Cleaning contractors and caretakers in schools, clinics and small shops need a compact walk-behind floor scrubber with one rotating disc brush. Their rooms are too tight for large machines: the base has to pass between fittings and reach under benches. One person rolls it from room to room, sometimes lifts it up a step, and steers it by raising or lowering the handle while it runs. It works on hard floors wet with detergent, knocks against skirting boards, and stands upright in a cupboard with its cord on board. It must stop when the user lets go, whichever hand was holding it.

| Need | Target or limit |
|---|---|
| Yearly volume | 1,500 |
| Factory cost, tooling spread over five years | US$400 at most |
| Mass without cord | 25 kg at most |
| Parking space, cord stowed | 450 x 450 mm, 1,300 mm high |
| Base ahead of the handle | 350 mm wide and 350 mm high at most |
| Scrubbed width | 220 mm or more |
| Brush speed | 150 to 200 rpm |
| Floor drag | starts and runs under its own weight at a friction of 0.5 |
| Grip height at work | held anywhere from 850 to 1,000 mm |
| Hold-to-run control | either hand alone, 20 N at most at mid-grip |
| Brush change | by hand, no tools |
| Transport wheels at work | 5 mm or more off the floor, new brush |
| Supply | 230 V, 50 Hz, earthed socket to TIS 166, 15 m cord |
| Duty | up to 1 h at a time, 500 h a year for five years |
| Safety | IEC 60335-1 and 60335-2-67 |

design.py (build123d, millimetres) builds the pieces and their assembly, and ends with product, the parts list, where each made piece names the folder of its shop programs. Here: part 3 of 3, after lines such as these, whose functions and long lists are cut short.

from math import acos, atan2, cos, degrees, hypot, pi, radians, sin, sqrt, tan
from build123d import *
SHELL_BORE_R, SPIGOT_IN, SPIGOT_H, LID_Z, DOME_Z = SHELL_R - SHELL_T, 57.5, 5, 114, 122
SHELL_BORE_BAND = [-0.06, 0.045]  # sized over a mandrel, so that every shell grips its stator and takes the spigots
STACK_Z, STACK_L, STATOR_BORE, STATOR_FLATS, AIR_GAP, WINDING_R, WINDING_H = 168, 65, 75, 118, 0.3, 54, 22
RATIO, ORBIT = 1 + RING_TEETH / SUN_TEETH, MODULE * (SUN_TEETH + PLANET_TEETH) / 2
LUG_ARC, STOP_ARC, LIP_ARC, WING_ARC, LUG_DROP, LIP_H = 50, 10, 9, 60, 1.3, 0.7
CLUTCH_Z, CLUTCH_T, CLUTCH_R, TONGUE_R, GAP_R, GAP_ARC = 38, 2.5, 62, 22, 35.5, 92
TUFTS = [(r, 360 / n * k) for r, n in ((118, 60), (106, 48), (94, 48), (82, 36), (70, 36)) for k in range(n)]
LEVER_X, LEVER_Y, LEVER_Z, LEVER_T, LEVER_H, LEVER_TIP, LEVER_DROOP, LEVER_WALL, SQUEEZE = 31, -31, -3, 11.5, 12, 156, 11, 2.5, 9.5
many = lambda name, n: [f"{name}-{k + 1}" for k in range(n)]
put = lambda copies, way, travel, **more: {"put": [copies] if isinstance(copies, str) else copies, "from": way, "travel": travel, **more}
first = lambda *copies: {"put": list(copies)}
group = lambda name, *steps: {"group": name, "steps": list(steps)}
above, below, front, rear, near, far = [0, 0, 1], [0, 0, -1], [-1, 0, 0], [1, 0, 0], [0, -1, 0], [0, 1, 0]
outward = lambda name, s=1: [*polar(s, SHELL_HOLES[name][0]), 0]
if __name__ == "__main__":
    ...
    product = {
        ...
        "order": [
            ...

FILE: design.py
            group("drive",  # the gearbox stands open side up, and the motor is lowered onto its gasket
                  first("Gear case-1"), put(["Bearing outer ring-1", "Bearing inner ring-1"], below, 45),
                  group("carrier", first("Carrier-1"), put(many("Thrust washer", 3), above, 10),
                        *[step for k in (1, 2, 3) for step in (group(f"planet {k}", first(f"Planet-{k}"), put(f"Planet bearing-{k}", above, 15)), put(f"@planet {k}", above, 20))], put(many("Planet pin", 3), above, 30)),
                  put("@carrier", above, 90),  # a tube backs the upper bearing's inner ring
                  put(["Bearing outer ring-2", "Bearing inner ring-2"], below, 45),  # pressed on both rings at once, with case and carrier backed
                  put("Circlip-1", below, 35), put("Lip seal-1", below, 30), put("Ring gear-1", above, 20), put("Gasket-1", above, 10),
                  group("motor",
                        first("Mounting ring-1"), put("Start switch-1", above, 20), put(many("Start switch screw", 2), above, 20),
                        group("stator", first("Shell-1"), put("Grommet-1", rear, 10), put("Strain relief bush-1", outward("lead"), 15), put("Shell earth screw-1", outward("earth"), 15),
                              *[put(copy, outward("earth", -1), 15) for copy in ("Earth washer-2", "Earth lug-2", "Shell earth nut-1")], put("Motor stator-1", below, 120)),
                        put("@stator", above, 35),
                        group("rotor", first("Motor shaft-1"), put("Motor rotor-1", above, 140), put("Fan-1", above, 35), put("Governor-1", below, 75),
                              *[put([f"Motor bearing outer ring-{k}", f"Motor bearing inner ring-{k}"], side, 45) for k, side in ((1, below), (2, above))]),
                        put("@rotor", above, 190), put("Preload washer-1", above, 10), put("End shield-1", above, 25), put(many("Tie rod", 4), above, 175), put(many("Tie nut", 4), above, 15),
                        put("Sun key-1", rear, 10), put("Sun-1", below, 30), put("Sun clip-1", front, 15)),
                  put("@motor", above, 30), put(many("Case screw", 6), below, 50),
                  put("Seal sleeve-1", below, 35), put("Hub key-1", rear, 10), put("Drive hub-1", below, 25), put("Hub washer-1", below, 10), put("Hub bolt-1", below, 25)),
            put("@drive", above, 110), put(many("Drive washer", 4), below, 90), put(many("Drive bolt", 4), below, 110),
            put("Rating plate-1", front, 30), put("Capacitor pad-1", rear, 10),
            group("capacitor", first("Capacitor cover-1"), put("Capacitor-1", front, 45)), put("@capacitor", rear, 35), put(many("Capacitor cover screw", 2), rear, 30),

            group("cap", first("Cap-1"), put("Cap rim-1", below, 20)), put("@cap", above, 30), put(many("Cap screw", 2), above, 15),
            put("Bumper-1", below, 35),
            put(["Spacer-1", "Spacer-2"], rear, 40), put("Stay-1", rear, 60), put("Axle-1", near, 220), put("Spacer-3", near, 70), put("Spacer-4", far, 70),
            group("tube", first("Tube-1"), put("Tube foot-1", near, 50), put("Lead clamp-1", front, 12)),
            put("@tube", above, 260), put("Pivot pin-1", near, 160), *[put(f"{name}-{k}", side, 20) for k, side in ((1, near), (2, far)) for name in ("Pivot washer", "Pivot nut")],

            *[step for k, side in ((1, near), (2, far)) for step in (group(f"wheel {k}", first(f"Wheel hub-{k}"), put(f"Tyre-{k}", side, 30)), put(f"@wheel {k}", side, 50), put(f"Wheel washer-{k}", side, 15), put(f"Wheel nut-{k}", side, 15))],  # the tyre is moulded on, not pushed on
            put("Collar-1", above, 850), put(many("Rivet nut", 2), far, 20), put(many("Rivet nut", 6)[2:], near, 20), put(many("Stop screw", 2), far, 20), put("Clamp bolt-1", near, 60), put("Clamp washer-1", far, 25), put("Clamping lever-1", far, 25),
            put(many("Cord hook", 2), near, 20), put(many("Hook screw", 4), near, 25),
            group("head", first("Head housing-1"), put("Crossbar-1", near, 250), put("Fuse holder-1", front, 40), put("Holder screw-1", front, 45), put("Lead clamp-2", above, 12),
                  put(["Run switch-1", "Run switch leaf-1"], front, 40), put(many("Switch screw", 2), front, 45),
                  put("Earth washer-1", front, 45), put("Earth lug-1", front, 45), put("Earth screw-1", front, 50), put("Bend guard-1", below, 15),
                  put(["Lever-1", "Far lever-1"], front, 40), put(many("Lever pivot", 2), front, 45), put("Lever spring-1", front, 35), put("Grip-1", near, 125), put("Grip-2", far, 125)),
            put("@head", above, 150), put(many("Dog screw", 2), rear, 20),
            group("cover", first("Head cover-1"), put("Head gasket-1", rear, 10), put(["Rocker switch-1", "Rocker-1", "Rocker cap-1"], front, 30)), put("@cover", front, 30), put([*many("Cover screw", 2), "Chin screw-1"], front, 55), put("Plug-1", near, 30),
            group("brush", first("Brush block-1"), put(many("Tuft", len(TUFTS)), below, 15), put("Clutch plate-1", above, 10), put(many("Clutch screw", 3), above, 15)),
            put("@brush", below, 45, turn={"at": [0, 0, CLUTCH_Z], "axis": above, "angle": LUG_ARC + STOP_ARC}),
        ],
        "show": [
            {"move": {"clamp": 360}, "seconds": 0.5}, {"move": {"tilt": 40}, "seconds": 1.2}, {"move": {"clamp": 0}, "seconds": 0.5}, {"move": {"rocker": 15}, "seconds": 0.3},
            {"move": {"near lever": SQUEEZE, "far lever": SQUEEZE}, "seconds": 0.4}, {"move": {"motor": 720 * RATIO}, "seconds": 2.7, "steady": True}, {"move": {"near lever": 0, "far lever": 0}, "seconds": 0.4},
        ],
        "tolerances": {"Shell": {"features": [{"at": [-SHELL_BORE_R, 0, STACK_Z + STACK_L / 2], "size": SHELL_BORE_BAND}]}},
        "spec": {"volts": 230, "watts": 250, "size": [406, None, 1168], "loads": [{"joint": "output", "newton_metres": 13.6}],
                 "work": [{"drive": "motor", "by": "motor", "out": "output", "newtons": 12000, "rated": 1700}]},
    }
